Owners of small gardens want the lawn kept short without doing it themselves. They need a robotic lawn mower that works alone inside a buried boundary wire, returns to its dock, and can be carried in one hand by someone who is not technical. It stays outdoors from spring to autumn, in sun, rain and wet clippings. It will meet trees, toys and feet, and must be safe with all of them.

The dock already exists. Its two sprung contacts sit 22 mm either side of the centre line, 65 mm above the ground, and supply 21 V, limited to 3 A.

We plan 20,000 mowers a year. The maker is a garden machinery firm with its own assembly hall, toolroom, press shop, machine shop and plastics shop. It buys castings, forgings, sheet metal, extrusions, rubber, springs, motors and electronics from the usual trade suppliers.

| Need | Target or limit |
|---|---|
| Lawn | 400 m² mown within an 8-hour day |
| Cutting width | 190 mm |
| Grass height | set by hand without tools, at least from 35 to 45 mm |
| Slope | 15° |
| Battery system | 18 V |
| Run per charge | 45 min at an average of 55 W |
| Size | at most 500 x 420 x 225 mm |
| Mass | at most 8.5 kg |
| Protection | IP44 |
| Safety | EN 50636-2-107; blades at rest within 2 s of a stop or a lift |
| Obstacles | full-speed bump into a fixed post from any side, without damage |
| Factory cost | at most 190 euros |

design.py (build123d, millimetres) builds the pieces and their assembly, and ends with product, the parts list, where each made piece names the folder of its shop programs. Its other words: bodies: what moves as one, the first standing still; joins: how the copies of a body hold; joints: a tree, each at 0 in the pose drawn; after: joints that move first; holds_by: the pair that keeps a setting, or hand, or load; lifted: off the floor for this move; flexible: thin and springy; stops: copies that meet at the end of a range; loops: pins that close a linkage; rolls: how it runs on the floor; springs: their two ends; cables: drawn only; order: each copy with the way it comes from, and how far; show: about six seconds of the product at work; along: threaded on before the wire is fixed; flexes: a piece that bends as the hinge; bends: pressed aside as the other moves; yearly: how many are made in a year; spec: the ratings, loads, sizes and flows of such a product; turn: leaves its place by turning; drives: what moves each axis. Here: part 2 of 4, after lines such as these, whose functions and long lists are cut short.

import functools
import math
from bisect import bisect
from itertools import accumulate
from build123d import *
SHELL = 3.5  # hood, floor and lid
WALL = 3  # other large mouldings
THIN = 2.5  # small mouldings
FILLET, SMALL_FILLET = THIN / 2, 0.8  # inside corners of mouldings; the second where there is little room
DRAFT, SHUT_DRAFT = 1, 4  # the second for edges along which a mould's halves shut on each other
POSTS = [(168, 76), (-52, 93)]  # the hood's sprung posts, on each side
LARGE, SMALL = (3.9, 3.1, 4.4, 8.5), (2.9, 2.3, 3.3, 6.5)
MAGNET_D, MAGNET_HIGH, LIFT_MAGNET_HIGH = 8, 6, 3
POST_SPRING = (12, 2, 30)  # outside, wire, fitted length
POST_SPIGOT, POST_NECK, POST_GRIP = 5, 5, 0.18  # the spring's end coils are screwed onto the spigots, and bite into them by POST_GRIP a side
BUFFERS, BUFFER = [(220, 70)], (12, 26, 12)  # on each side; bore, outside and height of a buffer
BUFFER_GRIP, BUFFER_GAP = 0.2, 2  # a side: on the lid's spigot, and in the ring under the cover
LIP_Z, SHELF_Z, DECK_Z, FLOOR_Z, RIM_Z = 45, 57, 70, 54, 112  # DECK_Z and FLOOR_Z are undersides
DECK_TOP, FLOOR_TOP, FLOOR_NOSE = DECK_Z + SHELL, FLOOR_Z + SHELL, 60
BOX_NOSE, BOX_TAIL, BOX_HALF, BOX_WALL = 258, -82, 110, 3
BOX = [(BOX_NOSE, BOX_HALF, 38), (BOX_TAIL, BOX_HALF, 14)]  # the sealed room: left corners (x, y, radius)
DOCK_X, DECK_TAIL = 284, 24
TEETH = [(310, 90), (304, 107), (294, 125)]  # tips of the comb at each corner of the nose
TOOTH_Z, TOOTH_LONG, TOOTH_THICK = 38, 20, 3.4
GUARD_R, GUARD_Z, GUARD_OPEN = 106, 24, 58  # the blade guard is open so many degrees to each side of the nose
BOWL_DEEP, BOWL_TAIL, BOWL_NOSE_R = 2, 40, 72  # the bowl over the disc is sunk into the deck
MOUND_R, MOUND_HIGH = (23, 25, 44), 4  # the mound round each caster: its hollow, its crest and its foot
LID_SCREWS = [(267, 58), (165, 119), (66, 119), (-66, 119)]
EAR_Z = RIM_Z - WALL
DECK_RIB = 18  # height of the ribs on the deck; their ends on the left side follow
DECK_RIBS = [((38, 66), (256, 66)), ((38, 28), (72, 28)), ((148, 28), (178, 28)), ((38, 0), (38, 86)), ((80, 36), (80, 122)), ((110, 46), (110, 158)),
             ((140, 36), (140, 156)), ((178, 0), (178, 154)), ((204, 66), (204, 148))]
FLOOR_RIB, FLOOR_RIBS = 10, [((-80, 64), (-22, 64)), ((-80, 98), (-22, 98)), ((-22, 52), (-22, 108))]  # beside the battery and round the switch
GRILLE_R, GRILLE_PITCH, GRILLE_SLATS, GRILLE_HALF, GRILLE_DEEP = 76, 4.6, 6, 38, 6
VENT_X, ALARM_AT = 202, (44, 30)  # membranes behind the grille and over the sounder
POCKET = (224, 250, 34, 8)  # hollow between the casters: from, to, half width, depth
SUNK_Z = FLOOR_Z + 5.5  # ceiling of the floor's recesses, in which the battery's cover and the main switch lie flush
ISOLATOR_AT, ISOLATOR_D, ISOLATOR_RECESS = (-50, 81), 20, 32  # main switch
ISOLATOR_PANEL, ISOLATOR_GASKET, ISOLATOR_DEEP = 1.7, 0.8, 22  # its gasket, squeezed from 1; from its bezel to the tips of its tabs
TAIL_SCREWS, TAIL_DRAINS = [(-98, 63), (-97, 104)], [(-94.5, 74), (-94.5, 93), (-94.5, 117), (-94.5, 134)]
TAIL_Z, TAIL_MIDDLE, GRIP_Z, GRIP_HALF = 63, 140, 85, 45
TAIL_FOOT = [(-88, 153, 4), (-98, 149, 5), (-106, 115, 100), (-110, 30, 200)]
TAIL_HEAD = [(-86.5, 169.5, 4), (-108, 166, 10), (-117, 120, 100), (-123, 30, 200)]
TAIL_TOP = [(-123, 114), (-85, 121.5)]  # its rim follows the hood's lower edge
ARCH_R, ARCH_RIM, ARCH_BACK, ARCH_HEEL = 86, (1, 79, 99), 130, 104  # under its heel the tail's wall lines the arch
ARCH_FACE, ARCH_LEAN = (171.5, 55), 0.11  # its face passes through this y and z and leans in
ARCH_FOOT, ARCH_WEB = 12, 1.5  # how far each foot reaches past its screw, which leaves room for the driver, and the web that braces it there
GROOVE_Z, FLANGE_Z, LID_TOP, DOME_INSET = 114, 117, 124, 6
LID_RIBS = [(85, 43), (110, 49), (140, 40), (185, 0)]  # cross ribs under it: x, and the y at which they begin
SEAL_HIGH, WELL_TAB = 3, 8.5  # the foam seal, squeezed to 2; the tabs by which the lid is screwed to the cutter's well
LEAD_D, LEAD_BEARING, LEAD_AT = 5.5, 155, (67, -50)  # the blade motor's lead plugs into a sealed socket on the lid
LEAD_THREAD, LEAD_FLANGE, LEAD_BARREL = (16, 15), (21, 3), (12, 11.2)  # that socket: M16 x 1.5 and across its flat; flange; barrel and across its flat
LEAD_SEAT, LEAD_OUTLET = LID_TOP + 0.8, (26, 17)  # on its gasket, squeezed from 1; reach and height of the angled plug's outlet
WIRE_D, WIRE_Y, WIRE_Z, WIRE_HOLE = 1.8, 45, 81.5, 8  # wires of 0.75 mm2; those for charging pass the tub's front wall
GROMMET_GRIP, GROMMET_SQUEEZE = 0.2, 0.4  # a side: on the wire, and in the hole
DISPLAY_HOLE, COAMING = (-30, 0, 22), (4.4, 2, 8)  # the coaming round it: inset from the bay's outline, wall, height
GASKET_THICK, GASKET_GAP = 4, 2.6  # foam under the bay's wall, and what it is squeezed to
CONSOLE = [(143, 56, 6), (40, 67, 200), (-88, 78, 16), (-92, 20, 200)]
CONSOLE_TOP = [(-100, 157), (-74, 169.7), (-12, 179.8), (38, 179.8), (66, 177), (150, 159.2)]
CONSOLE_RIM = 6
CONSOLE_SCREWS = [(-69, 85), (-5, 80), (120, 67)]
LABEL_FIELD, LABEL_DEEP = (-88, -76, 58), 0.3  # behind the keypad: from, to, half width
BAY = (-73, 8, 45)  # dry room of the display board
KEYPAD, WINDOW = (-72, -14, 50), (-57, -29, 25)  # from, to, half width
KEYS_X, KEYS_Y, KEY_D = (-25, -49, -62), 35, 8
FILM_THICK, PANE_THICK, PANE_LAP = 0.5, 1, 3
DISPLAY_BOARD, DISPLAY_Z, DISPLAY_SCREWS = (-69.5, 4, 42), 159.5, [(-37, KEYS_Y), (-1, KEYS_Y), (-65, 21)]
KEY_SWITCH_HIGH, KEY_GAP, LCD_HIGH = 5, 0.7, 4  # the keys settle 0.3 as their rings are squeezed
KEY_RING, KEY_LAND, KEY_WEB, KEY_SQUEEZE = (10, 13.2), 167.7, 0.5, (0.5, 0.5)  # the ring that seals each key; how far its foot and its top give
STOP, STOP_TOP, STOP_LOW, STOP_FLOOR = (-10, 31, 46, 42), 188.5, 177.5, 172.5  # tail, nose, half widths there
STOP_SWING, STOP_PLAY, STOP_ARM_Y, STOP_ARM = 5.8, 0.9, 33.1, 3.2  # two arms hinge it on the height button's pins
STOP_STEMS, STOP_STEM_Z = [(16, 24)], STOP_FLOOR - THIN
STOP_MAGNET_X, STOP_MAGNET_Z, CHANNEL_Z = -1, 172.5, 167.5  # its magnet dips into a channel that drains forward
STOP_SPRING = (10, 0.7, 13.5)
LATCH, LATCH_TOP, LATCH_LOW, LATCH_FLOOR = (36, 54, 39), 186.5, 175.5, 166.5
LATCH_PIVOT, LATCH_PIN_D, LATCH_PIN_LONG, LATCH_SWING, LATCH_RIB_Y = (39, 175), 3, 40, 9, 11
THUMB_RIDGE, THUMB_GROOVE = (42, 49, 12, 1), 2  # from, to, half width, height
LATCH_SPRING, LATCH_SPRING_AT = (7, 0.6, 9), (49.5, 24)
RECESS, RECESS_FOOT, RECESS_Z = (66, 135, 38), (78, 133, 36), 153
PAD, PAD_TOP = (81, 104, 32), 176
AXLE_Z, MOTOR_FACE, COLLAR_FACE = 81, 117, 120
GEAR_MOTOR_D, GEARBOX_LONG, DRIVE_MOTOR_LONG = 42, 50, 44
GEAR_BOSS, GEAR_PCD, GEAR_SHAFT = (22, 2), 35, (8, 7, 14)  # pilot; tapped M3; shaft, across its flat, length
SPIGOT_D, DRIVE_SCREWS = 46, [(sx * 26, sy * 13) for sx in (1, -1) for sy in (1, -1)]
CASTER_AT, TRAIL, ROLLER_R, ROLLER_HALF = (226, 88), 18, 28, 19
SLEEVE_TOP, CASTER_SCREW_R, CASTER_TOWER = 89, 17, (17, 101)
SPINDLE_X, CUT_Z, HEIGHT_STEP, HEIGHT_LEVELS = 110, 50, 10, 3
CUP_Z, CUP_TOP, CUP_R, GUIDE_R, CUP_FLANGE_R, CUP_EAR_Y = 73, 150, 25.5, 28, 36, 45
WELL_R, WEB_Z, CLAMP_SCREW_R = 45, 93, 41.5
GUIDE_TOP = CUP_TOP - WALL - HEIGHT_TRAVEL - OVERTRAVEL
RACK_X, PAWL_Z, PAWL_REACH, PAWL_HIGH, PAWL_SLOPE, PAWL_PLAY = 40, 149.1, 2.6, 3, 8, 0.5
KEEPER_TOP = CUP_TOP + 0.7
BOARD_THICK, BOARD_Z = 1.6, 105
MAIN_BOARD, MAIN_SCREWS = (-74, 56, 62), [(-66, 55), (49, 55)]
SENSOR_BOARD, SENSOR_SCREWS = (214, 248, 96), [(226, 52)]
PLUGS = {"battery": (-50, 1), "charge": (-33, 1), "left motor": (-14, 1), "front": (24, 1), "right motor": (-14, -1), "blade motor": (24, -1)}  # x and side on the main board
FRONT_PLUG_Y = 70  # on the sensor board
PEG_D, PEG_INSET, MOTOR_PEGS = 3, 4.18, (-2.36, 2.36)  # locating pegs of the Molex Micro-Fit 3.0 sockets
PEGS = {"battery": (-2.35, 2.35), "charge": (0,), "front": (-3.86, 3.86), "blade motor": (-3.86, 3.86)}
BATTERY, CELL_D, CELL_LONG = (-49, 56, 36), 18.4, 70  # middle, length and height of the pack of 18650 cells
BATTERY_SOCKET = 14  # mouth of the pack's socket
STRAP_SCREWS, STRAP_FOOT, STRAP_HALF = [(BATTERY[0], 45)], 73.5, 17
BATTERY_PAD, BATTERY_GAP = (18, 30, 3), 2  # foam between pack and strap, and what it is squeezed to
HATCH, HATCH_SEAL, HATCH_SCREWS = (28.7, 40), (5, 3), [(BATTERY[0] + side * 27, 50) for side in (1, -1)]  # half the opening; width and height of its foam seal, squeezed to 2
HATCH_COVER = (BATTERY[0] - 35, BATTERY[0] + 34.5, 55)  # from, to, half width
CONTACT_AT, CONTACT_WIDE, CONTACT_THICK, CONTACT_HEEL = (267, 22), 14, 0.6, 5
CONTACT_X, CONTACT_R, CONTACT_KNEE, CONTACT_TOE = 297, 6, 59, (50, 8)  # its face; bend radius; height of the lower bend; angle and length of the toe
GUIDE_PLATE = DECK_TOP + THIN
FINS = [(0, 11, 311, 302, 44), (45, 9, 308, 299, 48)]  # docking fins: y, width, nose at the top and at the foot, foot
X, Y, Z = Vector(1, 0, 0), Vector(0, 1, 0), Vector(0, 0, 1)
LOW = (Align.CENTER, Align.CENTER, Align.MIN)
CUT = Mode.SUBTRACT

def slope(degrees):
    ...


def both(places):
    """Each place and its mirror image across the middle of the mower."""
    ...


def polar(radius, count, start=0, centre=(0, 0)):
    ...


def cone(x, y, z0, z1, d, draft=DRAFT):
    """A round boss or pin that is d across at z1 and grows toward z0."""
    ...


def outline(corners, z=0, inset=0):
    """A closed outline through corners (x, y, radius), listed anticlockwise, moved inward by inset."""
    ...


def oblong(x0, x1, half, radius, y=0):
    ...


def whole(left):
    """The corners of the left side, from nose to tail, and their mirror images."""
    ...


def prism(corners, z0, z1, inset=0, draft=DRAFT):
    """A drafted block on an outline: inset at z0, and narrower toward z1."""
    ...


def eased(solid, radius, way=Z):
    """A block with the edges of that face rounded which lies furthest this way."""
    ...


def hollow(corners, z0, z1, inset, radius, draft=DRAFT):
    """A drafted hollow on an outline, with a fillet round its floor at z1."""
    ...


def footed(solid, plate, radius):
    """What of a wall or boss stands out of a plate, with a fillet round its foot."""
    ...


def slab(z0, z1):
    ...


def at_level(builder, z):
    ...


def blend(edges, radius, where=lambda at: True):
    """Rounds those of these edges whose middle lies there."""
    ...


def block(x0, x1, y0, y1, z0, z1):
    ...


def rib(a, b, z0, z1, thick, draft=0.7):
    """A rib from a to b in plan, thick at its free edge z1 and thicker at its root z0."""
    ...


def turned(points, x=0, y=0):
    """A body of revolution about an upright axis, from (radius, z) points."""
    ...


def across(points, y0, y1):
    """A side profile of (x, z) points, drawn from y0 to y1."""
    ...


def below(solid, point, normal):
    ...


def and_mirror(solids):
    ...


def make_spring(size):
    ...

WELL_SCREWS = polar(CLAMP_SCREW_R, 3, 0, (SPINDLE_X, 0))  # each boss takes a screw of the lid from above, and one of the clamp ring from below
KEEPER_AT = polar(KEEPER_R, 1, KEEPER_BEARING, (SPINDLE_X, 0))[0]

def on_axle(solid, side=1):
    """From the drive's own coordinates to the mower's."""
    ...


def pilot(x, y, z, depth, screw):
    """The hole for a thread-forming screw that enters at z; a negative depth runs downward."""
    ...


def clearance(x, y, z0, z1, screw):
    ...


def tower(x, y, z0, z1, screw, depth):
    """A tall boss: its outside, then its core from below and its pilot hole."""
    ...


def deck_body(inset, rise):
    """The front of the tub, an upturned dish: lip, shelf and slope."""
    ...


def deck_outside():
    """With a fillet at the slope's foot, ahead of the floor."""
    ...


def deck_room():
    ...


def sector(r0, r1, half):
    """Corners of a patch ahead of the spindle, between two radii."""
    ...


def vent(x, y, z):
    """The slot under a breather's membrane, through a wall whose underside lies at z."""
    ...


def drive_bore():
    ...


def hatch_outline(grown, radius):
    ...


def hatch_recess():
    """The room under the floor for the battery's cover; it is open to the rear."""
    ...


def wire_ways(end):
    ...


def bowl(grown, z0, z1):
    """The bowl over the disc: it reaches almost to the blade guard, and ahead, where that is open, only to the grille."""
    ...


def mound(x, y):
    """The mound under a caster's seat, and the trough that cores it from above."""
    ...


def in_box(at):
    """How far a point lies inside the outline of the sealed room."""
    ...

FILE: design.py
def make_tub():
    deep = RIM_Z - FLOOR_Z - 1
    towers = [tower(x, y, FLOOR_Z + 1, EAR_Z, LARGE, 12) for x, y in both(LID_SCREWS)]
    towers += [tower(x, y, FLOOR_Z + 1, BOARD_Z, SMALL, 9) for x, y in both(MAIN_SCREWS + SENSOR_SCREWS)]
    grille = sector(GRILLE_R, GRILLE_R + GRILLE_PITCH * (GRILLE_SLATS + 1), GRILLE_HALF)
    pocket = oblong(*POCKET[:3], 8)
    casters = both([CASTER_AT])
    mounds, troughs = zip(*(mound(x, y) for x, y in casters))
    with BuildPart() as tub:
        # Floor, deck and the wall of the sealed room
        add(deck_outside())
        add(prism(oblong(BOX_TAIL - 4, FLOOR_NOSE, BOX_HALF + 1.5, 6), FLOOR_Z, FLOOR_TOP))
        add([prism(oblong(-105, -50, 36, 7, side * 92), FLOOR_Z, FLOOR_TOP) for side in (1, -1)])
        add(prism(oblong(BOX_TAIL - 3.7, HATCH_COVER[1] + 0.5 + THIN, HATCH_COVER[2] + 0.5 + THIN, 1), FLOOR_Z + 1, SUNK_Z + THIN))
        grown = deep * slope(0.55)
        wall = prism(whole(BOX), FLOOR_Z + 1, RIM_Z, -grown, 0.55).cut(prism(whole(BOX), RIM_Z, FLOOR_Z + 1, BOX_WALL, 0.55))
        add(wall)
        # Fillets: inside the wall, but for where the battery passes, and round the floor; outside it on the deck, and on the floor's narrow ledge
        feet = [edge for edge in tub.edges(Select.NEW) if (edge @ 0.5).X > FLOOR_NOSE - 6 or in_box(edge @ 0.5) > 0 and abs((edge @ 0.5).Y) > HATCH_COVER[2] + 4]
        fillet(feet + [edge for edge in at_level(tub, FLOOR_TOP) if in_box(edge @ 0.5) > BOX_WALL + 1], FILLET)
        blend(at_level(tub, FLOOR_TOP), SMALL_FILLET, lambda at: -0.6 < in_box(at) < 0)
        add([trough.cut(wall) for trough in troughs], mode=CUT)
        # What stands on them
        for body, radius in ((prism(grille, DECK_Z, DECK_Z + GRILLE_DEEP + THIN, -THIN), FILLET), (bowl(SHELL + 0.1, DECK_Z, DECK_TOP + BOWL_DEEP), SMALL_FILLET),
                             (cone(SPINDLE_X, 0, DECK_Z, WEB_Z + WALL, 2 * WELL_R + 6), FILLET), (cone(*ISOLATOR_AT, FLOOR_Z + 1, SUNK_Z + THIN, ISOLATOR_RECESS + 2 * THIN), FILLET),
                             ([cone(x, y, DECK_Z, CASTER_TOWER[1] + THIN, CASTER_TOWER[0] + 5, 3) for x, y in casters], FILLET)):
            add(body)
            fillet(tub.edges(Select.NEW), radius)
        add([prism(pocket, DECK_Z, DECK_TOP, -WALL, 8), footed(prism(pocket, DECK_Z, DECK_TOP + POCKET[3], -WALL, 8), slab(0, DECK_TOP), FILLET)])
        add(turned([(WELL_R - 0.3, WEB_Z), (WELL_R + 3, WEB_Z), (WELL_R + THIN, RIM_Z), (WELL_R, RIM_Z)], SPINDLE_X))
        blend(tub.edges(Select.NEW), FILLET, lambda at: math.hypot(at.X - SPINDLE_X, at.Y) < WELL_R)
        add([outside for outside, _ in towers])
        add([rib((x0, side * y0), (x1, side * y1), DECK_Z - 1, DECK_TOP + DECK_RIB, 2) for (x0, y0), (x1, y1) in DECK_RIBS for side in (1, -1)])
        add([deck_room().cut(*mounds), eased(bowl(0, DECK_Z - 1, DECK_Z + BOWL_DEEP), FILLET)], mode=CUT)
        add(across([(0, 40), (93.5, 40), (91, FLOOR_Z), (0, FLOOR_Z)], -140, 140), mode=CUT)
        # Blade guard and comb, which hang under the deck
        guard = turned([(GUARD_R, GUARD_Z), (GUARD_R + WALL, GUARD_Z), (GUARD_R + WALL + 0.5, DECK_Z + 1), (GUARD_R - 0.5, DECK_Z + 1)], SPINDLE_X)
        guard, reach = footed(guard, slab(DECK_Z, RIM_Z), FILLET), GUARD_R * math.cos(math.radians(GUARD_OPEN))
        guard &= across([(-10, 20), (SPINDLE_X + reach - 10, 20), (SPINDLE_X + reach + 8, DECK_Z + 2), (-10, DECK_Z + 2)], -120, 120)
        add(guard.cut(block(-20, 60, -120, 120, FLOOR_Z + 1, 80).cut(deck_body(WALL / 2, WALL / 2))))
        blend(at_level(tub, FLOOR_Z), FILLET, lambda at: abs(math.hypot(at.X - SPINDLE_X, at.Y) - GUARD_R - WALL / 2) < WALL)
        within = deck_body(WALL / 2, WALL / 2)
        beyond = block(BOX_NOSE, 330, -150, 150, LIP_Z, RIM_Z).cut(within)
        for x, y in both(TEETH):
            ends = (x - TOOTH_LONG, y), (x, y)
            add([rib(*ends, DECK_Z + 1, TOOTH_Z, TOOTH_THICK, 0.55).cut(beyond), rib(*ends, LIP_Z, SHELF_Z - 2, TOOTH_THICK, 1).cut(within)])
        blend(at_level(tub, DECK_Z), SMALL_FILLET, lambda at: math.dist((at.X, abs(at.Y)), CASTER_AT) < MOUND_R[0])
        # Guide of the cutter's carrier
        add(turned([(GUIDE_R, WEB_Z), (GUIDE_R + 2.4, WEB_Z), (GUIDE_R + 2.1, GUIDE_TOP), (GUIDE_R, GUIDE_TOP)], SPINDLE_X))
        blend(at_level(tub, WEB_Z + WALL), SMALL_FILLET, lambda at: math.hypot(at.X - SPINDLE_X, at.Y) < GUIDE_R + WALL)
        add([eased(cone(SPINDLE_X, 0, DECK_Z - 1, WEB_Z, 2 * WELL_R), SMALL_FILLET), cone(SPINDLE_X, 0, GUIDE_TOP + 1, WEB_Z - 1, 2 * GUIDE_R + 0.5, 0.55)], mode=CUT)
        # Short bosses
        flanges = [(x + side * CASTER_SCREW_R, y) for x, y in casters for side in (1, -1)]
        add([cone(x, y, WEB_Z + 1, EAR_Z, SMALL[3] + 1) for x, y in WELL_SCREWS] + [cone(x, y, DECK_Z + 1, DECK_Z + 10, SMALL[3] + 1) for x, y in flanges])
        add([cone(x, y, DECK_Z + 1, DECK_TOP - 12, SMALL[3] + 1) for x, y in both([CONTACT_AT])])
        add([cone(x, y, FLOOR_Z + 1, STRAP_FOOT, LARGE[3]) for x, y in both(STRAP_SCREWS)] + [cone(x, y, FLOOR_Z + 1, TAIL_Z, 13) for x, y in both(TAIL_SCREWS)])
        add([cone(x, y, SUNK_Z + 1, SUNK_Z + 10, SMALL[3] + 1) for x, y in both(HATCH_SCREWS)])
        add([rib((x0, side * y0), (x1, side * y1), FLOOR_Z + 1, FLOOR_TOP + FLOOR_RIB, 2) for (x0, y0), (x1, y1) in FLOOR_RIBS for side in (1, -1)])
        # Seats of the two drives
        face, root = COLLAR_FACE - MOTOR_FACE, BOX_HALF - 1 - MOTOR_FACE
        seat = [cone(0, 0, root, face, SPIGOT_D + 6)] + [cone(x, y, root, face, LARGE[3]) for x, y in DRIVE_SCREWS]
        bores = [drive_bore()] + [pilot(x, y, face, -11, LARGE) for x, y in DRIVE_SCREWS]
        add([on_axle(seat[0].fuse(*seat[1:]), side) for side in (1, -1)])
        blend(tub.edges(Select.NEW), FILLET, lambda at: at.Z > FLOOR_TOP + 5)
        # Hollows and holes
        holes = [on_axle(solid, side) for solid in bores for side in (1, -1)] + [hole for _, inner in towers for hole in inner]
        holes += [pilot(x, y, z, depth, SMALL) for x, y in WELL_SCREWS for z, depth in ((WEB_Z, 6.6), (EAR_Z, -8.1))] + [pilot(x, y, DECK_Z, 8, SMALL) for x, y in flanges]
        holes += [hatch_recess(), prism(hatch_outline(0, 3), SUNK_Z - 1, SUNK_Z + THIN + 1, 0, 0), *(pilot(x, y, SUNK_Z, 7.5, SMALL) for x, y in both(HATCH_SCREWS))]
        holes += [eased(cone(*ISOLATOR_AT, FLOOR_Z - 1, SUNK_Z, ISOLATOR_RECESS), FILLET), cone(*ISOLATOR_AT, SUNK_Z + THIN + 1, SUNK_Z + ISOLATOR_PANEL, ISOLATOR_D + 5)]
        holes += [cone(*ISOLATOR_AT, SUNK_Z - 1, SUNK_Z + THIN, ISOLATOR_D, 0), *wire_ways(BOX_NOSE + 2)]
        holes += [pilot(x, y, DECK_TOP, -10, SMALL) for x, y in both([CONTACT_AT])] + [pilot(x, y, STRAP_FOOT, -11, LARGE) for x, y in both(STRAP_SCREWS)]
        holes += [cone(x, y, FLOOR_Z - 1, TAIL_Z - THIN, 8.4).fuse(clearance(x, y, FLOOR_Z, TAIL_Z + 1, LARGE)) for x, y in both(TAIL_SCREWS)]
        holes += [eased(cone(x, y, DECK_Z - 1, CASTER_TOWER[1], CASTER_TOWER[0], 3), SMALL_FILLET) for x, y in casters]
        holes += [cone(x, y, WEB_Z - 1, WEB_Z + WALL + 1, 5, 0) for x, y in polar(CLAMP_SCREW_R, 3, 60, (SPINDLE_X, 0))]  # drains
        holes += [hollow(pocket, DECK_Z - 0.5, DECK_Z + POCKET[3], 0, FILLET, 8)]
        add(holes, mode=CUT)
        radii = [GRILLE_R + GRILLE_PITCH * (k + 1) for k in range(GRILLE_SLATS)]
        slats = [turned([(r - 0.6, DECK_Z - 2), (r + 0.6, DECK_Z - 2), (r + 0.8, DECK_Z + 8), (r - 0.8, DECK_Z + 8)], SPINDLE_X) for r in radii]
        add(prism(grille, DECK_Z - 1, DECK_Z + GRILLE_DEEP).cut(*slats), mode=CUT)
        add(vent(VENT_X, 0, DECK_Z + GRILLE_DEEP), mode=CUT)
    return tub.part


def make_breather():
    with BuildPart() as patch:
        with BuildSketch():
            RectangleRounded(12, 26, 3)
        extrude(amount=0.3)
    return patch.part


def make_isolator():
    """Round snap-in rocker switch with two tabs 4.8 x 0.8; origin under its bezel. Its rocker is drawn as one with it"""
    r, grip, tab = ISOLATOR_D / 2, ISOLATOR_PANEL + ISOLATOR_GASKET + 0.02, 8
    with BuildPart() as switch:
        add(turned([(0, tab - ISOLATOR_DEEP), (r - 0.6, tab - ISOLATOR_DEEP), (r - 0.1, -grip - 2), (r + 0.4, -grip), (r - 0.1, -grip), (r - 0.1, 0), (11.5, 0), (11, 2), (0, 2)]))
        add(across([(-6, 1), (6, 1), (6, 4.4), (0, 3), (-6, 2.5)], -5, 5))
        with Locations((3.5, 0, -ISOLATOR_DEEP), (-3.5, 0, -ISOLATOR_DEEP)):
            Box(0.8, 4.8, tab + 1, align=LOW)
    return switch.part


def tail_rim(drop=0):
    (x0, z0), (x1, z1) = TAIL_TOP
    rate = (z1 - z0) / (x1 - x0)
    return across([(-200, 0), (0, 0), (0, z0 - rate * x0 - drop), (-200, z0 + rate * (-200 - x0) - drop)], -250, 250)


def make_tail():
    def dish(inset):
        return Solid.make_loft([outline(whole(TAIL_FOOT), TAIL_Z + inset, inset), outline(whole(TAIL_HEAD), 124, inset)], ruled=True)

    def grip(grown):
        half, high = GRIP_HALF + grown, GRIP_Z + grown - TAIL_Z + 1
        section = [(-half, 0, 1), (half, 0, 1), *((side * (half - high * slope(8)), high, FILLET + grown) for side in (1, -1))]
        return Solid.extrude(Face(outline(section)).moved(Location(Plane((-140, 0, TAIL_Z - 1), x_dir=Y, z_dir=X))), X * 70)

    # Its room has fillets over the grip, and along the floor but for the narrow ends
    room, bridge, middle = dish(SHELL), grip(SHELL), (dish(SHELL) & block(-150, 0, -TAIL_MIDDLE, TAIL_MIDDLE, 0, 200)).solid()
    coves = middle.cut(middle.fillet(FILLET, [edge for edge in middle.faces().sort_by(Axis.Z)[0].edges() if abs((edge @ 0.5).Y) < TAIL_MIDDLE - 1]))
    free = room.cut(bridge).solid()
    with BuildPart() as tail:
        add(dish(0))
        add(grip(0), mode=CUT)  # carrying grip
        add(free.fillet(FILLET, new_edges(room, bridge, combined=free)).cut(coves), mode=CUT)
        add([rib((-140, y), (-70, y), TAIL_Z + 1, 108, 1.6, 0.55) & dish(WALL / 2) for y in (-125, -83, 83, 125)])
        add([cone(x, y, TAIL_Z + 1, TAIL_Z + 13, LARGE[3]) for x, y in both(TAIL_SCREWS)])
        add([pilot(x, y, TAIL_Z, 11.2, LARGE) for x, y in both(TAIL_SCREWS)], mode=CUT)
        add([cone(x, y, TAIL_Z - 1, TAIL_Z + SHELL + 1, 3.5, 0) for x, y in both(TAIL_DRAINS)], mode=CUT)
        add(tail_rim(), mode=Mode.INTERSECT)
    return tail.part


def arch_side(inset):
    """All that lies inboard of the left wheel arch's face, less inset."""
    y, z = ARCH_FACE
    corners = [(0, 0, 0), (0, y - inset + ARCH_LEAN * z, 0), (0, y - inset - ARCH_LEAN * (220 - z), 220), (0, 0, 220)]
    return Solid.extrude(Face(Wire.make_polygon(corners)), X * 400).translate(X * -200)


def arch_room(grown, flare):
    """The wheel's room in the left arch, which widens outward by flare."""
    def mouth(y, r):
        top = Edge.make_three_point_arc((-r, y, AXLE_Z), (0, y, AXLE_Z + r), (r, y, AXLE_Z))
        feet = [(r, y, AXLE_Z), (r, y, 20), (-r, y, 20), (-r, y, AXLE_Z)]
        return Wire([top, *(Edge.make_line(a, b) for a, b in zip(feet, feet[1:]))])
    return Solid.make_loft([mouth(ARCH_BACK - bool(not grown), ARCH_R + grown - flare), mouth(176, ARCH_R + grown)], ruled=True)


def beside_tail():
    """What lies outboard of the tail's corner: the arch's rear leg leans in with it."""
    foot, head, rim = TAIL_FOOT[0][1], TAIL_HEAD[0][1], TAIL_TOP[1][1]
    return Solid.extrude(Face(Wire.make_polygon([(-120, foot, TAIL_Z - 1), (-120, 200, TAIL_Z - 1), (-120, 200, rim), (-120, head, rim)])), X * 60)


def arch_sill():
    """What lies under the arch's front leg, whose end rises inboard for the mould and is notched to clear the deck."""
    y, z, notch, rise = ARCH_FACE[0] - WALL / 2, SHELF_Z + 0.3, ARCH_BACK + 3, slope(SHUT_DRAFT)
    corners = [(100, 0), (200, 0), (200, z), (y, z), (notch, z + (y - notch) * rise), (notch, SHELF_Z + 8), (100, SHELF_Z + 8 + (notch - 100) * rise)]
    return Solid.extrude(Face(Wire.make_polygon([(-120, *corner) for corner in corners])), X * 240)


def arch_heel():
    """What lies under its rear leg, whose end rises inboard likewise."""
    y = ARCH_FACE[0] - ARCH_LEAN * (ARCH_HEEL - ARCH_FACE[1])
    corners = [(100, 0), (200, 0), (200, ARCH_HEEL), (y, ARCH_HEEL), (100, ARCH_HEEL + (y - 100) * slope(SHUT_DRAFT))]
    return Solid.extrude(Face(Wire.make_polygon([(-120, *corner) for corner in corners])), X * 120)


def make_left_arch():
    x, z, r = ARCH_RIM
    with BuildPart() as arch:
        add(block(-120, 120, 150, 180, 10, 200).cut(arch_side(WALL)))
        add(arch_room(WALL, 1))
        fillet(arch.edges(Select.NEW), WALL / 2)
        with BuildSketch(Plane.XZ.offset(-180)):
            with Locations((x, z)):
                Circle(r)
            with Locations((x + r - 10, z - 15)):
                Rectangle(20, 30)
        extrude(amount=80, mode=Mode.INTERSECT)
        add(arch_side(0), mode=Mode.INTERSECT)
        add(arch_room(0, 1), mode=CUT)
        add([block(-120, -ARCH_R, 100, 200, 0, 200), arch_heel(), arch_sill()], mode=CUT)
        add(beside_tail(), mode=CUT)
        for x, y in LID_SCREWS[2:]:  # slotted feet under the lid's screws, each with a web up to the shell
            reach = math.copysign(math.sqrt((ARCH_R + 0.5) ** 2 - (RIM_Z + 1.5 - AXLE_Z) ** 2), x)
            x0, x1 = sorted((x - math.copysign(ARCH_FOOT, x), reach))
            level, root, toe = AXLE_Z - RIM_Z - WALL / 2, ARCH_BACK + 5, y - 5
            add(on_axle(rib((x0, level), (x1, level), root - MOTOR_FACE, toe - MOTOR_FACE, WALL - 0.2, 0.55)))
            web_x = x - math.copysign(ARCH_FOOT - ARCH_WEB / 2, x)
            rise = math.sqrt((ARCH_R + 0.5) ** 2 - web_x ** 2) + level
            web = on_axle(rib((web_x, level), (web_x, level - rise), root - MOTOR_FACE, toe - MOTOR_FACE, ARCH_WEB, 0.55))
            add(below(web, (web_x, toe, AXLE_Z - level), (0, -rise, ARCH_BACK - toe)))
            add([block(x - LARGE[2] / 2, x + LARGE[2] / 2, y - 6, y, RIM_Z - 1, RIM_Z + 4), clearance(x, y, RIM_Z - 1, RIM_Z + 4, LARGE)], mode=CUT)
    return arch.part


def make_right_arch():
    with BuildPart() as arch:
        add(mirror(make_left_arch(), Plane.XZ, mode=Mode.PRIVATE))
    return arch.part


def make_lid():
    box, under_top = whole(BOX), LID_TOP - SHELL
    posts, bore = both(POSTS), POST_SPRING[0] - 2 * POST_SPRING[1]
    bay, (inset, wall, high) = oblong(*BAY, 7), COAMING
    with BuildPart() as lid:
        add([prism(box, EAR_Z, FLANGE_Z, -3.3), prism(box, FLANGE_Z - 1, LID_TOP, DOME_INSET - 2.8, 19)])
        for x, y in both(LID_SCREWS):
            ear = oblong(x - 12, x + 6, 6, 5.5, y) if x > BOX_NOSE else oblong(x - 6, x + 6, 8, 5.5, y - math.copysign(2, y))
            add(prism(ear, EAR_Z, RIM_Z))
        add(prism(box, EAR_Z - 1, FLANGE_Z - 2, 5.8).fuse(prism(box, FLANGE_Z - 2, under_top, 6.2, 19)), mode=CUT)
        add(prism(box, EAR_Z - 1, GROOVE_Z, -0.8, 1).cut(prism(box, GROOVE_Z + 1, EAR_Z - 2, BOX_WALL + 0.7)), mode=CUT)  # groove of the seal
        # Collar that closes on the cutter's well
        add(turned([(WELL_R - 3, EAR_Z), (WELL_R + 5.6, EAR_Z), (WELL_R + 5.8, FLANGE_Z), (WELL_R + 5.9, under_top + 1), (WELL_R - 3, under_top + 1)], SPINDLE_X))
        add(turned([(0, EAR_Z - 1), (WELL_R - 2.8, EAR_Z - 1), (WELL_R - 2.7, FLANGE_Z), (WELL_R + 3, FLANGE_Z), (WELL_R + 3.2, LID_TOP + 1), (0, LID_TOP + 1)], SPINDLE_X), mode=CUT)
        add([cone(x, y, EAR_Z, EAR_Z + WELL_TAB, SMALL[3]) for x, y in WELL_SCREWS])
        add(turned([(WELL_R - 0.8, EAR_Z - 1), (WELL_R + 3.4, EAR_Z - 1), (WELL_R + 3.3, GROOVE_Z), (WELL_R + 0.05, GROOVE_Z), (WELL_R + 0.03, RIM_Z + 0.8), (WELL_R - 0.7, RIM_Z + 0.1)], SPINDLE_X), mode=CUT)
        add([rib((x, side * y), (x, side * (BOX_HALF - 8)), under_top + 1, RIM_Z + 1, 2) for x, y in LID_RIBS for side in (1, -1)])
        # Spigots and boot collars of the hood's posts, spigots of its buffers, the carrier's pillar, and the coaming of the display bay
        for x, y in posts:
            add(turned([(0, LID_TOP - 1), (7, LID_TOP - 1), (7, LID_TOP + 2), (6.2, LID_TOP + 2), (6.1, LID_TOP), (bore / 2 + POST_GRIP + 0.01, LID_TOP), (bore / 2 + POST_GRIP, LID_TOP + POST_SPIGOT - 0.8), (bore / 2 - 0.5, LID_TOP + POST_SPIGOT), (0, LID_TOP + POST_SPIGOT)], x, y))
        add([cone(x, y, LID_TOP - 1, LID_TOP + BUFFER[2], BUFFER[0] + 2 * BUFFER_GRIP, 0.55) for x, y in both(BUFFERS)])
        add(cone(*KEEPER_AT, LID_TOP - 1, KEEPER_TOP, LARGE[3], 0.55))
        chamfer([edge for edge in lid.edges().filter_by(GeomType.CIRCLE) if edge.center().Z > LID_TOP + high], 0.6)
        add(prism(bay, LID_TOP - 1, LID_TOP + high, inset).cut(prism(bay, LID_TOP + high + 1, LID_TOP - 2, inset + wall)))
        add([cone(x, y, under_top + 1, LID_TOP - 13, LARGE[3]) for x, y in both(CONSOLE_SCREWS)])
        holes = [pilot(x, y, LID_TOP, -11, LARGE) for x, y in both(CONSOLE_SCREWS)] + [clearance(x, y, EAR_Z - 1, RIM_Z + 1, LARGE) for x, y in both(LID_SCREWS)]
        holes += [cone(x, y, under_top - 1, LID_TOP + 2.5, 4) for x, y in posts]
        holes += [cone(x, y, under_top - 1, LID_TOP + BUFFER[2] - THIN, BUFFER[0] - 2 * THIN) for x, y in both(BUFFERS)]
        holes += [pilot(*KEEPER_AT, KEEPER_TOP, -12.8, LARGE), cone(*KEEPER_AT, under_top - 1, KEEPER_TOP - 15.2, 4.8)]
        holes += [cone(*DISPLAY_HOLE[:2], under_top - 1, LID_TOP + 1, DISPLAY_HOLE[2], 0), vent(*ALARM_AT, under_top)]
        holes += [Solid.extrude(d_section(*(size + 0.2 for size in LEAD_THREAD)).face(), Z * (SHELL + 2)).translate((*LEAD_AT, under_top - 1))]
        holes += [clearance(x, y, EAR_Z - 1, EAR_Z + WELL_TAB + 1, SMALL) for x, y in WELL_SCREWS]
        add(holes, mode=CUT)
    return lid.part


def make_foam_ring(edge, opening, thick):
    with BuildPart() as ring:
        with BuildSketch():
            add(Face(outline(edge)))
            add(Face(outline(opening)), mode=CUT)
        extrude(amount=thick)
    return ring.part


LID_SEAL_OUTLINE, LID_SEAL_OPENING = (whole([(x + math.copysign(1, x) * grown, y + grown, r + grown) for x, y, r in BOX]) for grown in (0.2, -BOX_WALL - 0.2))


def make_lid_seal():
    return make_foam_ring(LID_SEAL_OUTLINE, LID_SEAL_OPENING, SEAL_HIGH)


def make_o_ring(bore, cord):
    with BuildPart() as ring:
        Torus((bore + cord) / 2, cord / 2)
    return ring.part


def make_wire_grommet():
    """Seals a wire in a wall whose inner face lies on z = 0, and takes its pull. It is on the wire before the terminal is crimped, and follows that through the hole."""
    r, bore = WIRE_HOLE / 2 + GROMMET_SQUEEZE, WIRE_D / 2 - GROMMET_GRIP
    with BuildPart() as grommet:
        add(turned([(bore, -SHELL - 2), (r - 0.8, -SHELL - 2), (r + 0.8, -SHELL - 0.5), (r + 0.8, -SHELL), (r, -SHELL), (r, 0), (r + 1.6, 0), (r + 1.6, 0.8), (r + 0.6, 1.5), (bore, 1.5)]))
    return grommet.part


LEAD_SHANK, LEAD_TAIL, LEAD_MOUTH, LEAD_NUT = 11, 14, 12.5, (19, 3)


def make_lead_socket():
    """Origin: under its flange. Its contacts are left off"""
    with BuildPart() as socket:
        Cylinder(LEAD_FLANGE[0] / 2, LEAD_FLANGE[1], align=LOW)
        extrude(d_section(*LEAD_THREAD), -LEAD_SHANK)
        extrude(d_section(*LEAD_BARREL), LEAD_MOUTH)
        add(cone(0, 0, 0, -LEAD_TAIL, LEAD_BARREL[0], 0))
        chamfer(socket.edges().group_by(Axis.Z)[-1], 0.5)
    return socket.part


def make_lead_nut():
    with BuildPart() as nut:
        with BuildSketch():
            RegularPolygon(LEAD_NUT[0] / 2, 6, major_radius=False)
            Circle(LEAD_THREAD[0] / 2, mode=CUT)
        extrude(amount=LEAD_NUT[1])
    return nut.part


def make_lead_plug():
    """Moulded onto the blade motor's lead, and pushed over the socket's barrel, on which it seals. Origin: the socket's."""
    reach, high = LEAD_OUTLET
    with BuildPart() as body:
        add(cone(0, 0, LEAD_FLANGE[1], high + 6, LEAD_BARREL[0] + 5, 0))
        fillet(body.edges().group_by(Axis.Z)[-1], 2)
        add(Solid.make_cone(5, LEAD_D / 2 + 1, reach, Plane((0, 0, high), z_dir=-X)))
        extrude(d_section(*(size - 0.06 for size in LEAD_BARREL)), LEAD_MOUTH + 0.2, mode=CUT)
    return body.part


def make_battery():
    """Five 18650 cells, three under two, with their protection board, in a sleeve. Origin: the middle of its underside."""
    r, (_, length, high) = CELL_D / 2 + 0.4, BATTERY
    with BuildPart() as pack:
        with BuildSketch(Plane.XZ):
            with Locations(*[(k * CELL_D, r) for k in (-1, 0, 1)], *[(k * CELL_D / 2, high - r) for k in (-1, 1)]):
                Circle(r)
            with Locations((0, (high + r) / 2)):
                Rectangle(CELL_D, high - r)
            with Locations((0, 1.5 * r)):
                Rectangle(2 * CELL_D, r)
        extrude(amount=CELL_LONG / 2, both=True)
        add(block(CELL_D - 5, CELL_D + 8.5, 0, BATTERY_SOCKET, 1.5 * r, high - 5))
    return pack.part


def strap_arch():
    x, _, high = BATTERY
    return prism(oblong(x - 30, x + 30, CELL_LONG / 2 + 0.8, 1), STRAP_FOOT - 1, FLOOR_TOP + high + BATTERY_GAP)


def strap_span():
    """What lies between the strap's two ends, which lean for the mould."""
    x, high = BATTERY[0], 27
    return across([(x + side * (STRAP_HALF + less * slope(SHUT_DRAFT)), STRAP_FOOT - 1 + high - less) for side, less in ((-1, high), (1, high), (1, 0), (-1, 0))], -60, 60)


def make_battery_strap():
    x, length, high = BATTERY
    top, half = FLOOR_TOP + high + BATTERY_GAP, CELL_LONG / 2 + 0.2
    with BuildPart() as strap:
        add([prism(oblong(x - 30, x + 30, half + THIN + 0.6, 1), STRAP_FOOT, top + THIN) & strap_span(), prism(oblong(x - 8, x + 8, STRAP_SCREWS[0][1] + 6, 4), STRAP_FOOT, STRAP_FOOT + THIN)])
        add(strap_arch(), mode=CUT)
        add([clearance(x, y, STRAP_FOOT - 1, STRAP_FOOT + 4, LARGE) for x, y in both(STRAP_SCREWS)], mode=CUT)
        for side in (1, -1):  # ribs that cradle the upper cells
            add(rib((x + side * 15.6, -half), (x + side * 15.6, half), top + 1, top - BATTERY_GAP - 1.3, 1.6))
    return strap.part


BATTERY_PAD_OUTLINE = oblong(-BATTERY_PAD[0] / 2, BATTERY_PAD[0] / 2, BATTERY_PAD[1] / 2, 2)
HATCH_SEAL_OUTLINE, HATCH_SEAL_OPENING = hatch_outline(HATCH_SEAL[0], 8), hatch_outline(0.3, 3.3)


def make_battery_pad():
    with BuildPart() as pad:
        with BuildSketch():
            add(Face(outline(BATTERY_PAD_OUTLINE)))
        extrude(amount=BATTERY_PAD[2])
    return pad.part


def make_hatch_seal():
    return make_foam_ring(HATCH_SEAL_OUTLINE, HATCH_SEAL_OPENING, HATCH_SEAL[1])


def make_battery_cover():
    """The pack lies between its ribs. Its four bosses meet the tub, and so set the squeeze of the seal."""
    x, half = BATTERY[0], CELL_LONG / 2 + 1.4
    with BuildPart() as cover:
        add(prism(oblong(*HATCH_COVER, 4), FLOOR_Z, FLOOR_TOP))
        add([cone(u, v, FLOOR_Z + 1, SUNK_Z, 9) for u, v in both(HATCH_SCREWS)])
        add([rib((x + u, -half), (x + u, half), FLOOR_Z + 1, FLOOR_TOP + 3.6, 1.8) for u in (-27, -CELL_D / 2, CELL_D / 2, 27)])
        add([rib((x - 26.5, y), (x + 26.5, y), FLOOR_Z + 1, FLOOR_TOP + 7, 1.8) for y in (half, -half)])
        add([cone(u, v, FLOOR_Z - 1, SUNK_Z - WALL, 6).fuse(clearance(u, v, FLOOR_Z, SUNK_Z + 1, SMALL)) for u, v in both(HATCH_SCREWS)], mode=CUT)
    return cover.part


def make_board(size, screws, radius=3, pegs=()):
    with BuildPart() as board:
        with BuildSketch():
            add(Face(outline(oblong(*size, radius))))
            with Locations(both(screws)):
                Circle(1.6, mode=CUT)
            for peg in pegs:
                with Locations(peg):
                    Circle(PEG_D / 2, mode=CUT)
        extrude(amount=BOARD_THICK)
    return board.part


def make_main_board():
    pegs = [(x + along, side * (MAIN_BOARD[2] - PEG_INSET)) for name, (x, side) in PLUGS.items() for along in PEGS.get(name, MOTOR_PEGS)]
    return make_board(MAIN_BOARD, MAIN_SCREWS, 3, pegs)


def make_sensor_board():
    return make_board(SENSOR_BOARD, SENSOR_SCREWS, 10, [(SENSOR_BOARD[0] + PEG_INSET, FRONT_PLUG_Y + along) for along in PEGS["front"]])


def make_display_board():
    return make_board(DISPLAY_BOARD, DISPLAY_SCREWS, 2)


def fin(y, wide, nose, toe, foot, inset=0):
    def level(z, front, less):
        return outline(oblong(DOCK_X + 0.6 + less, front, wide / 2 - less, 2.6, y), z, inset)
    levels = [level(foot + inset, toe - 5, 0.9), level(foot + 6, toe, 0.6), level(DECK_TOP, nose, 0)]
    return Solid.make_loft(levels + [level(GUIDE_PLATE + 1, nose + 0.1, -0.1)] * bool(inset), ruled=True)

def make_dock_guide():
    fins = [FINS[0], FINS[1], (-FINS[1][0], *FINS[1][1:])]
    x, y = CONTACT_AT
    with BuildPart() as guide:
        add(prism(oblong(x - 6, DOCK_X + 2, FINS[1][0] + FINS[1][1] / 2 + 0.5, 2), GUIDE_PLATE, DECK_TOP))
        add([prism(oblong(DOCK_X - 2, nose + 0.3, wide / 2 + 0.3, 2.8, side), GUIDE_PLATE, DECK_TOP) for side, wide, nose, *_ in fins])
        add([fin(*size) for size in fins])
        for edge in (side * y + way * (CONTACT_WIDE / 2 + 1) for side in (1, -1) for way in (1, -1)):  # ribs that keep the contacts straight
            add(rib((x + 9, edge), (DOCK_X, edge), GUIDE_PLATE - 1, GUIDE_PLATE + 1.5, 1.6))
        add([fin(*size, 2) for size in fins] + [clearance(x, side * y, DECK_TOP - 1, GUIDE_PLATE + 1, SMALL) for side in (1, -1)], mode=CUT)
    return guide.part


def make_contact():
    """Origin: under its screw hole. It runs forward, down and back."""
    t, r, (angle, toe) = CONTACT_THICK, CONTACT_R, CONTACT_TOE
    front, knee = CONTACT_X - CONTACT_AT[0] - t, CONTACT_KNEE - GUIDE_PLATE
    way = Vector(math.cos(math.radians(angle)), -math.sin(math.radians(angle)))
    with BuildPart() as contact:
        with BuildSketch(Plane.XZ):
            with BuildLine():
                ends = []
                for radius in (r, r + t):
                    Line((-CONTACT_HEEL, radius - r), (front - r, radius - r))
                    CenterArc((front - r, -r), radius, 0, 90)
                    Line((front - r + radius, -r), (front - r + radius, knee))
                    CenterArc((front - r, knee), radius, -angle, angle)
                    start = Vector(front - r, knee) + way * radius
                    ends.append(start + way.cross(Z) * toe)
                    Line(start, ends[-1])
                Line(*ends)
                Line((-CONTACT_HEEL, 0), (-CONTACT_HEEL, t))
            make_face()
        extrude(amount=CONTACT_WIDE / 2, both=True)
        Cylinder(SMALL[2] / 2, 4, mode=CUT)
    return contact.part


TERMINAL_R = 1.5


def make_ring_terminal():
    with BuildPart() as terminal:
        with BuildSketch():
            Circle(3.3)
            with Locations((6, 0)):
                Rectangle(10, 3.4)
            Circle(1.6, mode=CUT)
        extrude(amount=0.8)
        with Locations(Location((10, 0, TERMINAL_R), (0, 90, 0))):
            Cylinder(TERMINAL_R, 6)
            Cylinder(TERMINAL_R - 0.75, 6, mode=CUT)
    return terminal.part


# ---------------------------------------------------------------- console
def console_under(drop):
    return across([(-100, 100), (150, 100), *((x, z - drop) for x, z in CONSOLE_TOP[::-1])], -120, 120)


def console_roof(x0, z0, x1, z1):
    """All that lies over the underside of one slope of the console's top."""
    return across([(x, z0 + (x - x0) * (z1 - z0) / (x1 - x0) - THIN) for x in (-100, 150)] + [(150, 250), (-100, 250)], -120, 120)


def console_room():
    room = (prism(whole(CONSOLE), LID_TOP - 1, 182, WALL - 1) & console_under(THIN)).solid()
    walls = [face for face in room.faces() if abs(face.normal_at().Z) < 0.5]
    return room.fillet(FILLET, [edge for wall in walls for edge in wall.edges() if edge.bounding_box().min.Z > LID_TOP])


def keypad_plane(lift=0):
    """The keypad's slope; its origin lies over x = 0."""
    (x0, z0), (x1, z1) = CONSOLE_TOP[1:3]
    along = Vector(x1 - x0, 0, z1 - z0).normalized()
    return Plane((0, 0, z1 - x1 * along.Z / along.X), x_dir=along, z_dir=along.cross(Y)).offset(lift)


def on_keypad(x):
    """How far along the keypad's slope this x lies."""
    return x / keypad_plane().x_dir.X


def stop_outline(grown=0):
    tail, nose, rear, front = STOP
    return whole([(nose + grown, front + grown, 3 + grown), (tail - grown, rear + grown, 3 + grown)])


def recess(grown):
    foot, mouth = oblong(*RECESS_FOOT, 3), oblong(RECESS[0] - 2, *RECESS[1:], 3)
    return Solid.make_loft([outline(foot, RECESS_Z + THIN - grown, -grown), outline(mouth, 181, -grown)], ruled=True)


def pawl_slot():
    return prism(oblong(LATCH[0] - 4.8, LATCH[1] + 1, 7, 1), 183, LATCH_FLOOR - THIN - 1, -0.3, 0.55)


def carrier_notch():
    """Room in the console's front wall for the carrier's flange and its spring."""
    return prism(oblong(CONSOLE[0][0] - 7, CONSOLE[0][0] + 7, 26.5, 2.5), LID_TOP - 1, RECESS_Z, 0, SHUT_DRAFT)


LATCH_PIN_Y = STOP_ARM_Y - STOP_ARM / 2
LATCH_SEAT_END = LATCH_PIN_Y + 0.7 * LATCH_PIN_LONG


def latch_pin_way():
    """The two buttons' left pin goes in from the side, along a tube from the console's wall into its seat. Its end stands out for pliers."""
    r, (x, z) = LATCH_PIN_D / 2, LATCH_PIVOT
    way = turned([(0, LATCH[2] - 2), (r - 0.02, LATCH[2] - 2), (r - 0.02, LATCH_SEAT_END), (r + 0.4, LATCH_SEAT_END + 4), (r + 0.4, 120), (0, 120)])
    return way.moved(Location((x, 0, z), (-90, 0, 0)))


def make_console():
    plan, bay = whole(CONSOLE), oblong(*BAY, 4)
    latch, pane = oblong(LATCH[0] - 1.5, LATCH[1] + 2, LATCH[2] + 0.3, 1.5), oblong(WINDOW[0] - PANE_LAP, WINDOW[1] + PANE_LAP, WINDOW[2] + PANE_LAP, 2)
    seat = LID_TOP + GASKET_GAP
    channel, keys = oblong(STOP_MAGNET_X - 7, LATCH[0] - 3, 7, 2), both([(x, KEYS_Y) for x in KEYS_X])
    (px, pz), swing = LATCH_PIVOT, math.radians(LATCH_SWING)
    pressed = pz + (LATCH_LOW + (LATCH[1] - LATCH[0]) * slope(DRAFT) - pz) * math.cos(swing) - (LATCH[1] - px) * math.sin(swing)  # the height button's front edge
    with BuildPart() as console:
        add(prism(plan, LID_TOP, 182, -1))
        add([prism(oblong(x - 6, x + 6, 9, 5.5, y - math.copysign(3, y)), LID_TOP, LID_TOP + WALL) for x, y in both(CONSOLE_SCREWS)])
        fillet(console.edges(Select.NEW), FILLET)
        add(console_under(0), mode=Mode.INTERSECT)
        (x0, z0), (x1, z1) = CONSOLE_TOP[1:3]
        rims = across([(x0, z0 - 2), (x1, z1 - 2), (x1 - 2, z1 + CONSOLE_RIM), (x0 + 6, z0 + CONSOLE_RIM)], -120, 120)  # beside the keypad
        add((rims & prism(plan, LID_TOP, 190, -0.7)).cut(prism(plan, 191, 160, 2.2)))
        # The room under it, less the pockets, the display bay's wall and the bosses
        roof = block(-100, 150, -120, 120, 150, 200).cut(console_under(THIN))
        pockets = prism(stop_outline(STOP_PLAY + THIN), 182, STOP_FLOOR - THIN).fuse(prism(latch, 182, LATCH_FLOOR - THIN, -THIN - 0.2))
        inside = [footed(pockets, roof, SMALL_FILLET), footed(recess(THIN), console_roof(*CONSOLE_TOP[-2], *CONSOLE_TOP[-1]), FILLET)]
        inside += [prism(channel, STOP_FLOOR, CHANNEL_Z - THIN, -THIN), *(cone(x, y, 182, KEY_LAND, KEY_RING[1] + 0.2) for x, y in keys)]
        inside += and_mirror([rib((KEYS_X[2], KEYS_Y), (KEYS_X[1], KEYS_Y), 182, KEY_LAND, 7)])
        wall = prism(bay, 182, seat, -0.55, 0.55).cut(prism(bay, seat - 1, 183, 1.8, 0.55))
        inside += [footed(wall, roof, FILLET), footed(wall, slab(STOP_FLOOR - THIN, 200), FILLET) & block(STOP[0] + 4, LATCH[0], -120, 120, STOP_FLOOR - 2 * THIN, 200)]
        inside += [cone(x, y, 180, DISPLAY_Z + BOARD_THICK, SMALL[3]) for x, y in both(DISPLAY_SCREWS)]
        inside += and_mirror([rib((px, LATCH[2] + 1), (px, CONSOLE[1][1]), 182, pz - 3.5, 7)])
        add(console_room().cut(*inside), mode=CUT)
        add([hollow(stop_outline(STOP_PLAY), 183, STOP_FLOOR, 0, SMALL_FILLET), hollow(latch, 183, LATCH_FLOOR, -0.3, FILLET)], mode=CUT)
        add([eased(recess(0), FILLET, -Z), hollow(channel, STOP_FLOOR + 1, CHANNEL_Z, 0, SMALL_FILLET)], mode=CUT)
        add(and_mirror([prism(oblong(STOP[1] - 1, LATCH[0], STOP_ARM / 2 + 0.6, 0.5, STOP_ARM_Y), 183, STOP_FLOOR - 1)]), mode=CUT)
        add(and_mirror([rib((LATCH[1] - 4, LATCH_RIB_Y), (LATCH[1] + 3, LATCH_RIB_Y), LATCH_FLOOR - 1, pressed, 2)]))  # stops of the height button
        add(cone(*LATCH_SPRING_AT, LATCH_FLOOR - 1, LATCH_FLOOR + 2, LATCH_SPRING[0] - 2 * LATCH_SPRING[1] - 0.3))
        add(prism(pane, 150, 190, -0.4, 0).cut(Solid.make_box(200, 200, 50, keypad_plane(-PANE_THICK - 50).shift_origin(keypad_plane(-PANE_THICK - 50).from_local_coords((-100, -100, 0))))), mode=CUT)
        holes = [prism(oblong(*WINDOW, 1.5), 165, 190, 0, 0), prism(oblong(*PAD, 3), RECESS_Z - 1, RECESS_Z + 4, -0.3, 0)]
        holes += [prism(oblong(*PAD, 3), RECESS_Z - 0.5, RECESS_Z + 1, -1.4, 45)]  # lead-in for the pad, and room for its fillet
        holes += [prism(oblong(*LABEL_FIELD, 2), 150, 180, 0, 0).cut(console_under(LABEL_DEEP))]
        holes += [pawl_slot(), carrier_notch(), *and_mirror([latch_pin_way()])]
        holes += [cone(x, y, KEY_LAND - 1, 181, KEY_D + 0.4, 0.55) for x, y in keys]
        holes += [pilot(x, y, DISPLAY_Z + BOARD_THICK, depth, SMALL) for (x, y), depth in zip(both(DISPLAY_SCREWS), (12, 12, 9, 9, 8.5, 8.5))]
        holes += [cone(x, y, STOP_FLOOR + 1, STOP_STEM_Z - 1, SMALL[3] + 1, 0) for x, y in both(STOP_STEMS)]
        holes += [clearance(x, y, LID_TOP - 1, LID_TOP + WALL + 1, LARGE) for x, y in both(CONSOLE_SCREWS)]
        add(holes, mode=CUT)
    return console.part


GASKET_OUTLINE, GASKET_OPENING = (oblong(BAY[0] - grown, BAY[1] + grown, BAY[2] + grown, radius) for grown, radius in ((2, 6), (-4, 2.5)))
FILM_OUTLINE = whole([(on_keypad(KEYPAD[1]), KEYPAD[2] - 1, 2), (on_keypad(KEYPAD[0]), KEYPAD[2] + 4, 2)])
FILM_WINDOW = oblong(on_keypad(WINDOW[0]), on_keypad(WINDOW[1]), WINDOW[2], 1.5)
FILM_KEYS, FILM_KEY_D = both([(on_keypad(x), KEYS_Y) for x in KEYS_X]), KEY_D + 0.8
PANE_OUTLINE = oblong(on_keypad(WINDOW[0] - PANE_LAP) + 0.2, on_keypad(WINDOW[1] + PANE_LAP) - 0.2, WINDOW[2] + PANE_LAP, 2)


def make_bay_gasket():
    return make_foam_ring(GASKET_OUTLINE, GASKET_OPENING, GASKET_THICK)


def make_keypad_film():
    with BuildPart() as film:
        with BuildSketch():
            add(Face(outline(FILM_OUTLINE)))
            add(Face(outline(FILM_WINDOW)), mode=CUT)
            with Locations(FILM_KEYS):
                Circle(FILM_KEY_D / 2, mode=CUT)
        extrude(amount=FILM_THICK)
    return film.part


def make_pane():
    with BuildPart() as pane:
        with BuildSketch():
            add(Face(outline(PANE_OUTLINE)))
        extrude(amount=PANE_THICK)
    return pane.part


KEY_FOOT = DISPLAY_Z + BOARD_THICK + KEY_SWITCH_HIGH + KEY_GAP


def make_key_strip():
    """Each key hangs over its switch on a thin web, in a ring that is squeezed between the display board and the console."""
    (bore, outer), low, high = KEY_RING, DISPLAY_Z + BOARD_THICK - KEY_SQUEEZE[0], KEY_LAND + KEY_SQUEEZE[1]
    ring = [(0, KEY_FOOT), (bore / 2, KEY_FOOT), (bore / 2 + 0.1, low), (outer / 2, low), (outer / 2, high), (bore / 2, high), (bore / 2, KEY_FOOT + KEY_WEB), (0, KEY_FOOT + KEY_WEB)]
    with BuildPart() as strip:
        add([turned(ring, x) for x in KEYS_X])
        add(block(KEYS_X[2] + 5.4, KEYS_X[1] - 5.4, -3.4, 3.4, low, high))
        with BuildSketch(Plane.XY.offset(KEY_FOOT)):
            with Locations(((KEYS_X[0] + KEYS_X[1]) / 2, 0)):
                Rectangle(KEYS_X[0] - KEYS_X[1], bore + 0.8)
                Circle(SMALL[3] / 2 + 0.4, mode=CUT)
            with Locations([(x, 0) for x in KEYS_X]):
                Circle(bore / 2 + 0.8, mode=CUT)
        extrude(amount=0.8)
        add([cone(x, 0, KEY_FOOT + KEY_WEB, 185, KEY_D - 0.6, 0.55).split(keypad_plane(FILM_THICK + 0.8), Keep.BOTTOM) for x in KEYS_X])
    return strip.part


def make_lcd():
    """Origin: that of the keypad's slope. The rim of its face is stuck under the console's window."""
    with BuildPart() as lcd:
        with Locations((on_keypad(WINDOW[0] + WINDOW[1]) / 2, 0, -LCD_HIGH)):
            Box(WINDOW[1] - WINDOW[0] + 5, 2 * WINDOW[2] + 5, LCD_HIGH, align=LOW)
    return lcd.part


def stop_eye(y, long):
    """The way of the left pin through an eye of either button."""
    return Solid.make_cylinder(LATCH_PIN_D / 2 + 0.1, long, Plane((LATCH_PIVOT[0], y, LATCH_PIVOT[1]), z_dir=Y))


def make_stop_button():
    """A flap: two arms hinge it ahead of its nose, washers on two stems hold it against its springs, and its rear rim meets the console's floor."""
    ceiling, nose, (px, pz) = STOP_TOP - THIN, STOP[1], LATCH_PIVOT
    side = [(nose - 9, ceiling + 0.5), (nose - 8.6, STOP_LOW), (nose + 1, pz - 1.2), (px - 1.5, pz - 3.2), (px + 2, pz - 3.2), (px + 3.4, pz - 1.6), (px + 3.7, STOP_LOW),
            (px + 2.6, pz + 3.6), (nose - 1, pz + 4.4), (nose - 1.2, ceiling + 0.5)]
    arm = across(side, STOP_ARM_Y - 2, STOP_ARM_Y + 2) & rib((nose - 12, STOP_ARM_Y), (px + 6, STOP_ARM_Y), ceiling + 1, pz - 4, STOP_ARM - 0.1, 0.55)
    with BuildPart() as button:
        add(prism(stop_outline(), STOP_LOW, STOP_TOP, 0, 2))
        chamfer(button.edges().group_by(Axis.Z)[-1], 1)
        add(hollow(stop_outline(), STOP_LOW - 1, ceiling, 2, FILLET, 2), mode=CUT)
        add(and_mirror([arm]))
        bosses = [cone(x, y, ceiling + 1, STOP_STEM_Z, SMALL[3] - 0.2, 0.55) for x, y in both(STOP_STEMS)] + [cone(STOP_MAGNET_X, 0, ceiling + 1, STOP_MAGNET_Z, MAGNET_D + 3)]
        add([footed(boss, slab(ceiling, STOP_TOP), SMALL_FILLET) for boss in bosses])
        add([pilot(x, y, STOP_STEM_Z, ceiling - STOP_STEM_Z - 0.5, SMALL) for x, y in both(STOP_STEMS)] + and_mirror([stop_eye(LATCH_PIN_Y - 0.5, STOP_ARM + 1)]), mode=CUT)
        add([cone(STOP_MAGNET_X, 0, STOP_MAGNET_Z - 1, STOP_MAGNET_Z + MAGNET_HIGH, MAGNET_D + 0.1, 0.55), cone(STOP_MAGNET_X, 0, STOP_MAGNET_Z, ceiling, MAGNET_D - 2)], mode=CUT)
    return button.part


LATCH_EYE_Y = LATCH[2] - 4


def forward_taper(right, left, draft=0.6):
    """An upright slab that narrows forward with the draft of the height button's mould."""
    x, less = LATCH[0] - 1, 20 * slope(draft)
    return Solid.extrude(Face(Wire.make_polygon([(x, right, 140), (x + 20, right + less, 140), (x + 20, left - less, 140), (x, left, 140)])), Z * 50)


def arm_notches():
    """Room in the height button's lower wall for the stop button's arms."""
    x0, x1, top = LATCH[0] - 1, LATCH_PIVOT[0] + 5.5, LATCH_LOW + 2.5
    side = [(x0, LATCH_LOW - (x1 - x0) * slope(SHUT_DRAFT)), (x1, LATCH_LOW), (x1, top), (x0, top)]
    return and_mirror([across(side, 0, LATCH_EYE_Y) & forward_taper(LATCH_PIN_Y - 1.2, LATCH[2], SHUT_DRAFT)])


def make_height_button():
    """A bell crank: pressing the key swings the pawl back out of the rack."""
    (x0, x1, half), (px, pz), tip, back = LATCH, LATCH_PIVOT, RACK_X + PAWL_REACH, PAWL_Z + PAWL_HIGH

    def key(x, inset, right=-half, left=half):
        less = (x - x0) * slope(DRAFT) + inset
        section = oblong(LATCH_LOW + less, LATCH_TOP - less, (left - right) / 2 - less, 2 - inset / 2, (left + right) / 2)
        return outline(section).moved(Location(Plane((x, 0, 0), x_dir=Z, z_dir=X)))

    with BuildPart() as button:
        add(Solid.make_loft([key(x0, 0), key(x1, 0)], ruled=True))
        for span in ((-half, 1.4 - LATCH_RIB_Y), (-LATCH_RIB_Y - 1.4, LATCH_RIB_Y + 1.4), (LATCH_RIB_Y - 1.4, half)):  # two ribs stay between its hollows
            add(eased(Solid.make_loft([key(x0 - 1, 2, *span), key(x1 - 2, 2, *span)], ruled=True), SMALL_FILLET, X), mode=CUT)
        pawl = [(x0, PAWL_Z - (tip - x0) * slope(PAWL_SLOPE)), (tip, PAWL_Z), (tip, back - 0.5), (tip - 0.5, back), (x0 + 3.5, back + 0.05), (x0 + 3.5, LATCH_LOW + 1), (x0, LATCH_LOW + 1)]
        add(across(pawl, -6, 6) & forward_taper(-5, 5))
        add(and_mirror([across([(x0, pz - 3.2), (px + 2.5, pz - 3), (px + 3.4, pz), (px + 3.4, LATCH_LOW + 1.5), (x0, LATCH_LOW + 1.5)], LATCH_EYE_Y, half - 0.2)]))
        start, end, wide, high = THUMB_RIDGE
        groove = oblong((start + end - THUMB_GROOVE) / 2, (start + end + THUMB_GROOVE) / 2, wide, 0.5, -4)
        add(prism(oblong(start, end, wide, 0.5), LATCH_TOP - 1, LATCH_TOP + high).cut(prism(groove, LATCH_TOP + high + 1, LATCH_TOP - 2)))
        add(block(x0 - 2.8, x0 + 1, 2 - half, half - 2, LATCH_TOP - 1.8, LATCH_TOP - 0.2))  # lip over the hinge
        add(arm_notches() + and_mirror([stop_eye(LATCH_EYE_Y - 0.5, 6)]), mode=CUT)
    return button.part


def make_stop_spring():
    return make_spring(STOP_SPRING)


def make_latch_spring():
    return make_spring(LATCH_SPRING)


# ---------------------------------------------------------------- drive
def d_section(d, across_flat):
    """A round section with one flat."""
    with BuildSketch(mode=Mode.PRIVATE) as section:
        Circle(d / 2)
        with Locations((across_flat, 0)):
            Rectangle(d, d, mode=CUT)
    return section.sketch


def make_gear_motor():
    r, end = GEAR_MOTOR_D / 2, -GEARBOX_LONG - DRIVE_MOTOR_LONG
    with BuildPart() as motor:
        add(turned([(0, end), (r - 2, end), (r - 0.3, end + 2), (r - 0.3, -GEARBOX_LONG), (r, -GEARBOX_LONG), (r, -0.5), (r - 0.5, 0), (GEAR_BOSS[0] / 2, 0), (GEAR_BOSS[0] / 2, GEAR_BOSS[1]), (0, GEAR_BOSS[1])]))
        with PolarLocations(GEAR_PCD / 2, 4):
            Cylinder(1.5, 2 * 7, mode=CUT)
        Cylinder(GEAR_SHAFT[0] / 2 + 0.1, 2 * 8, mode=CUT)
    return motor.part


def make_gear_motor_shaft():
    d, flat, length = GEAR_SHAFT
    with BuildPart() as shaft:
        with Locations((0, 0, -8)):
            Cylinder(d / 2, 8 + GEAR_BOSS[1] + 1, align=LOW)
        extrude(d_section(d, flat), length)
    return shaft.part
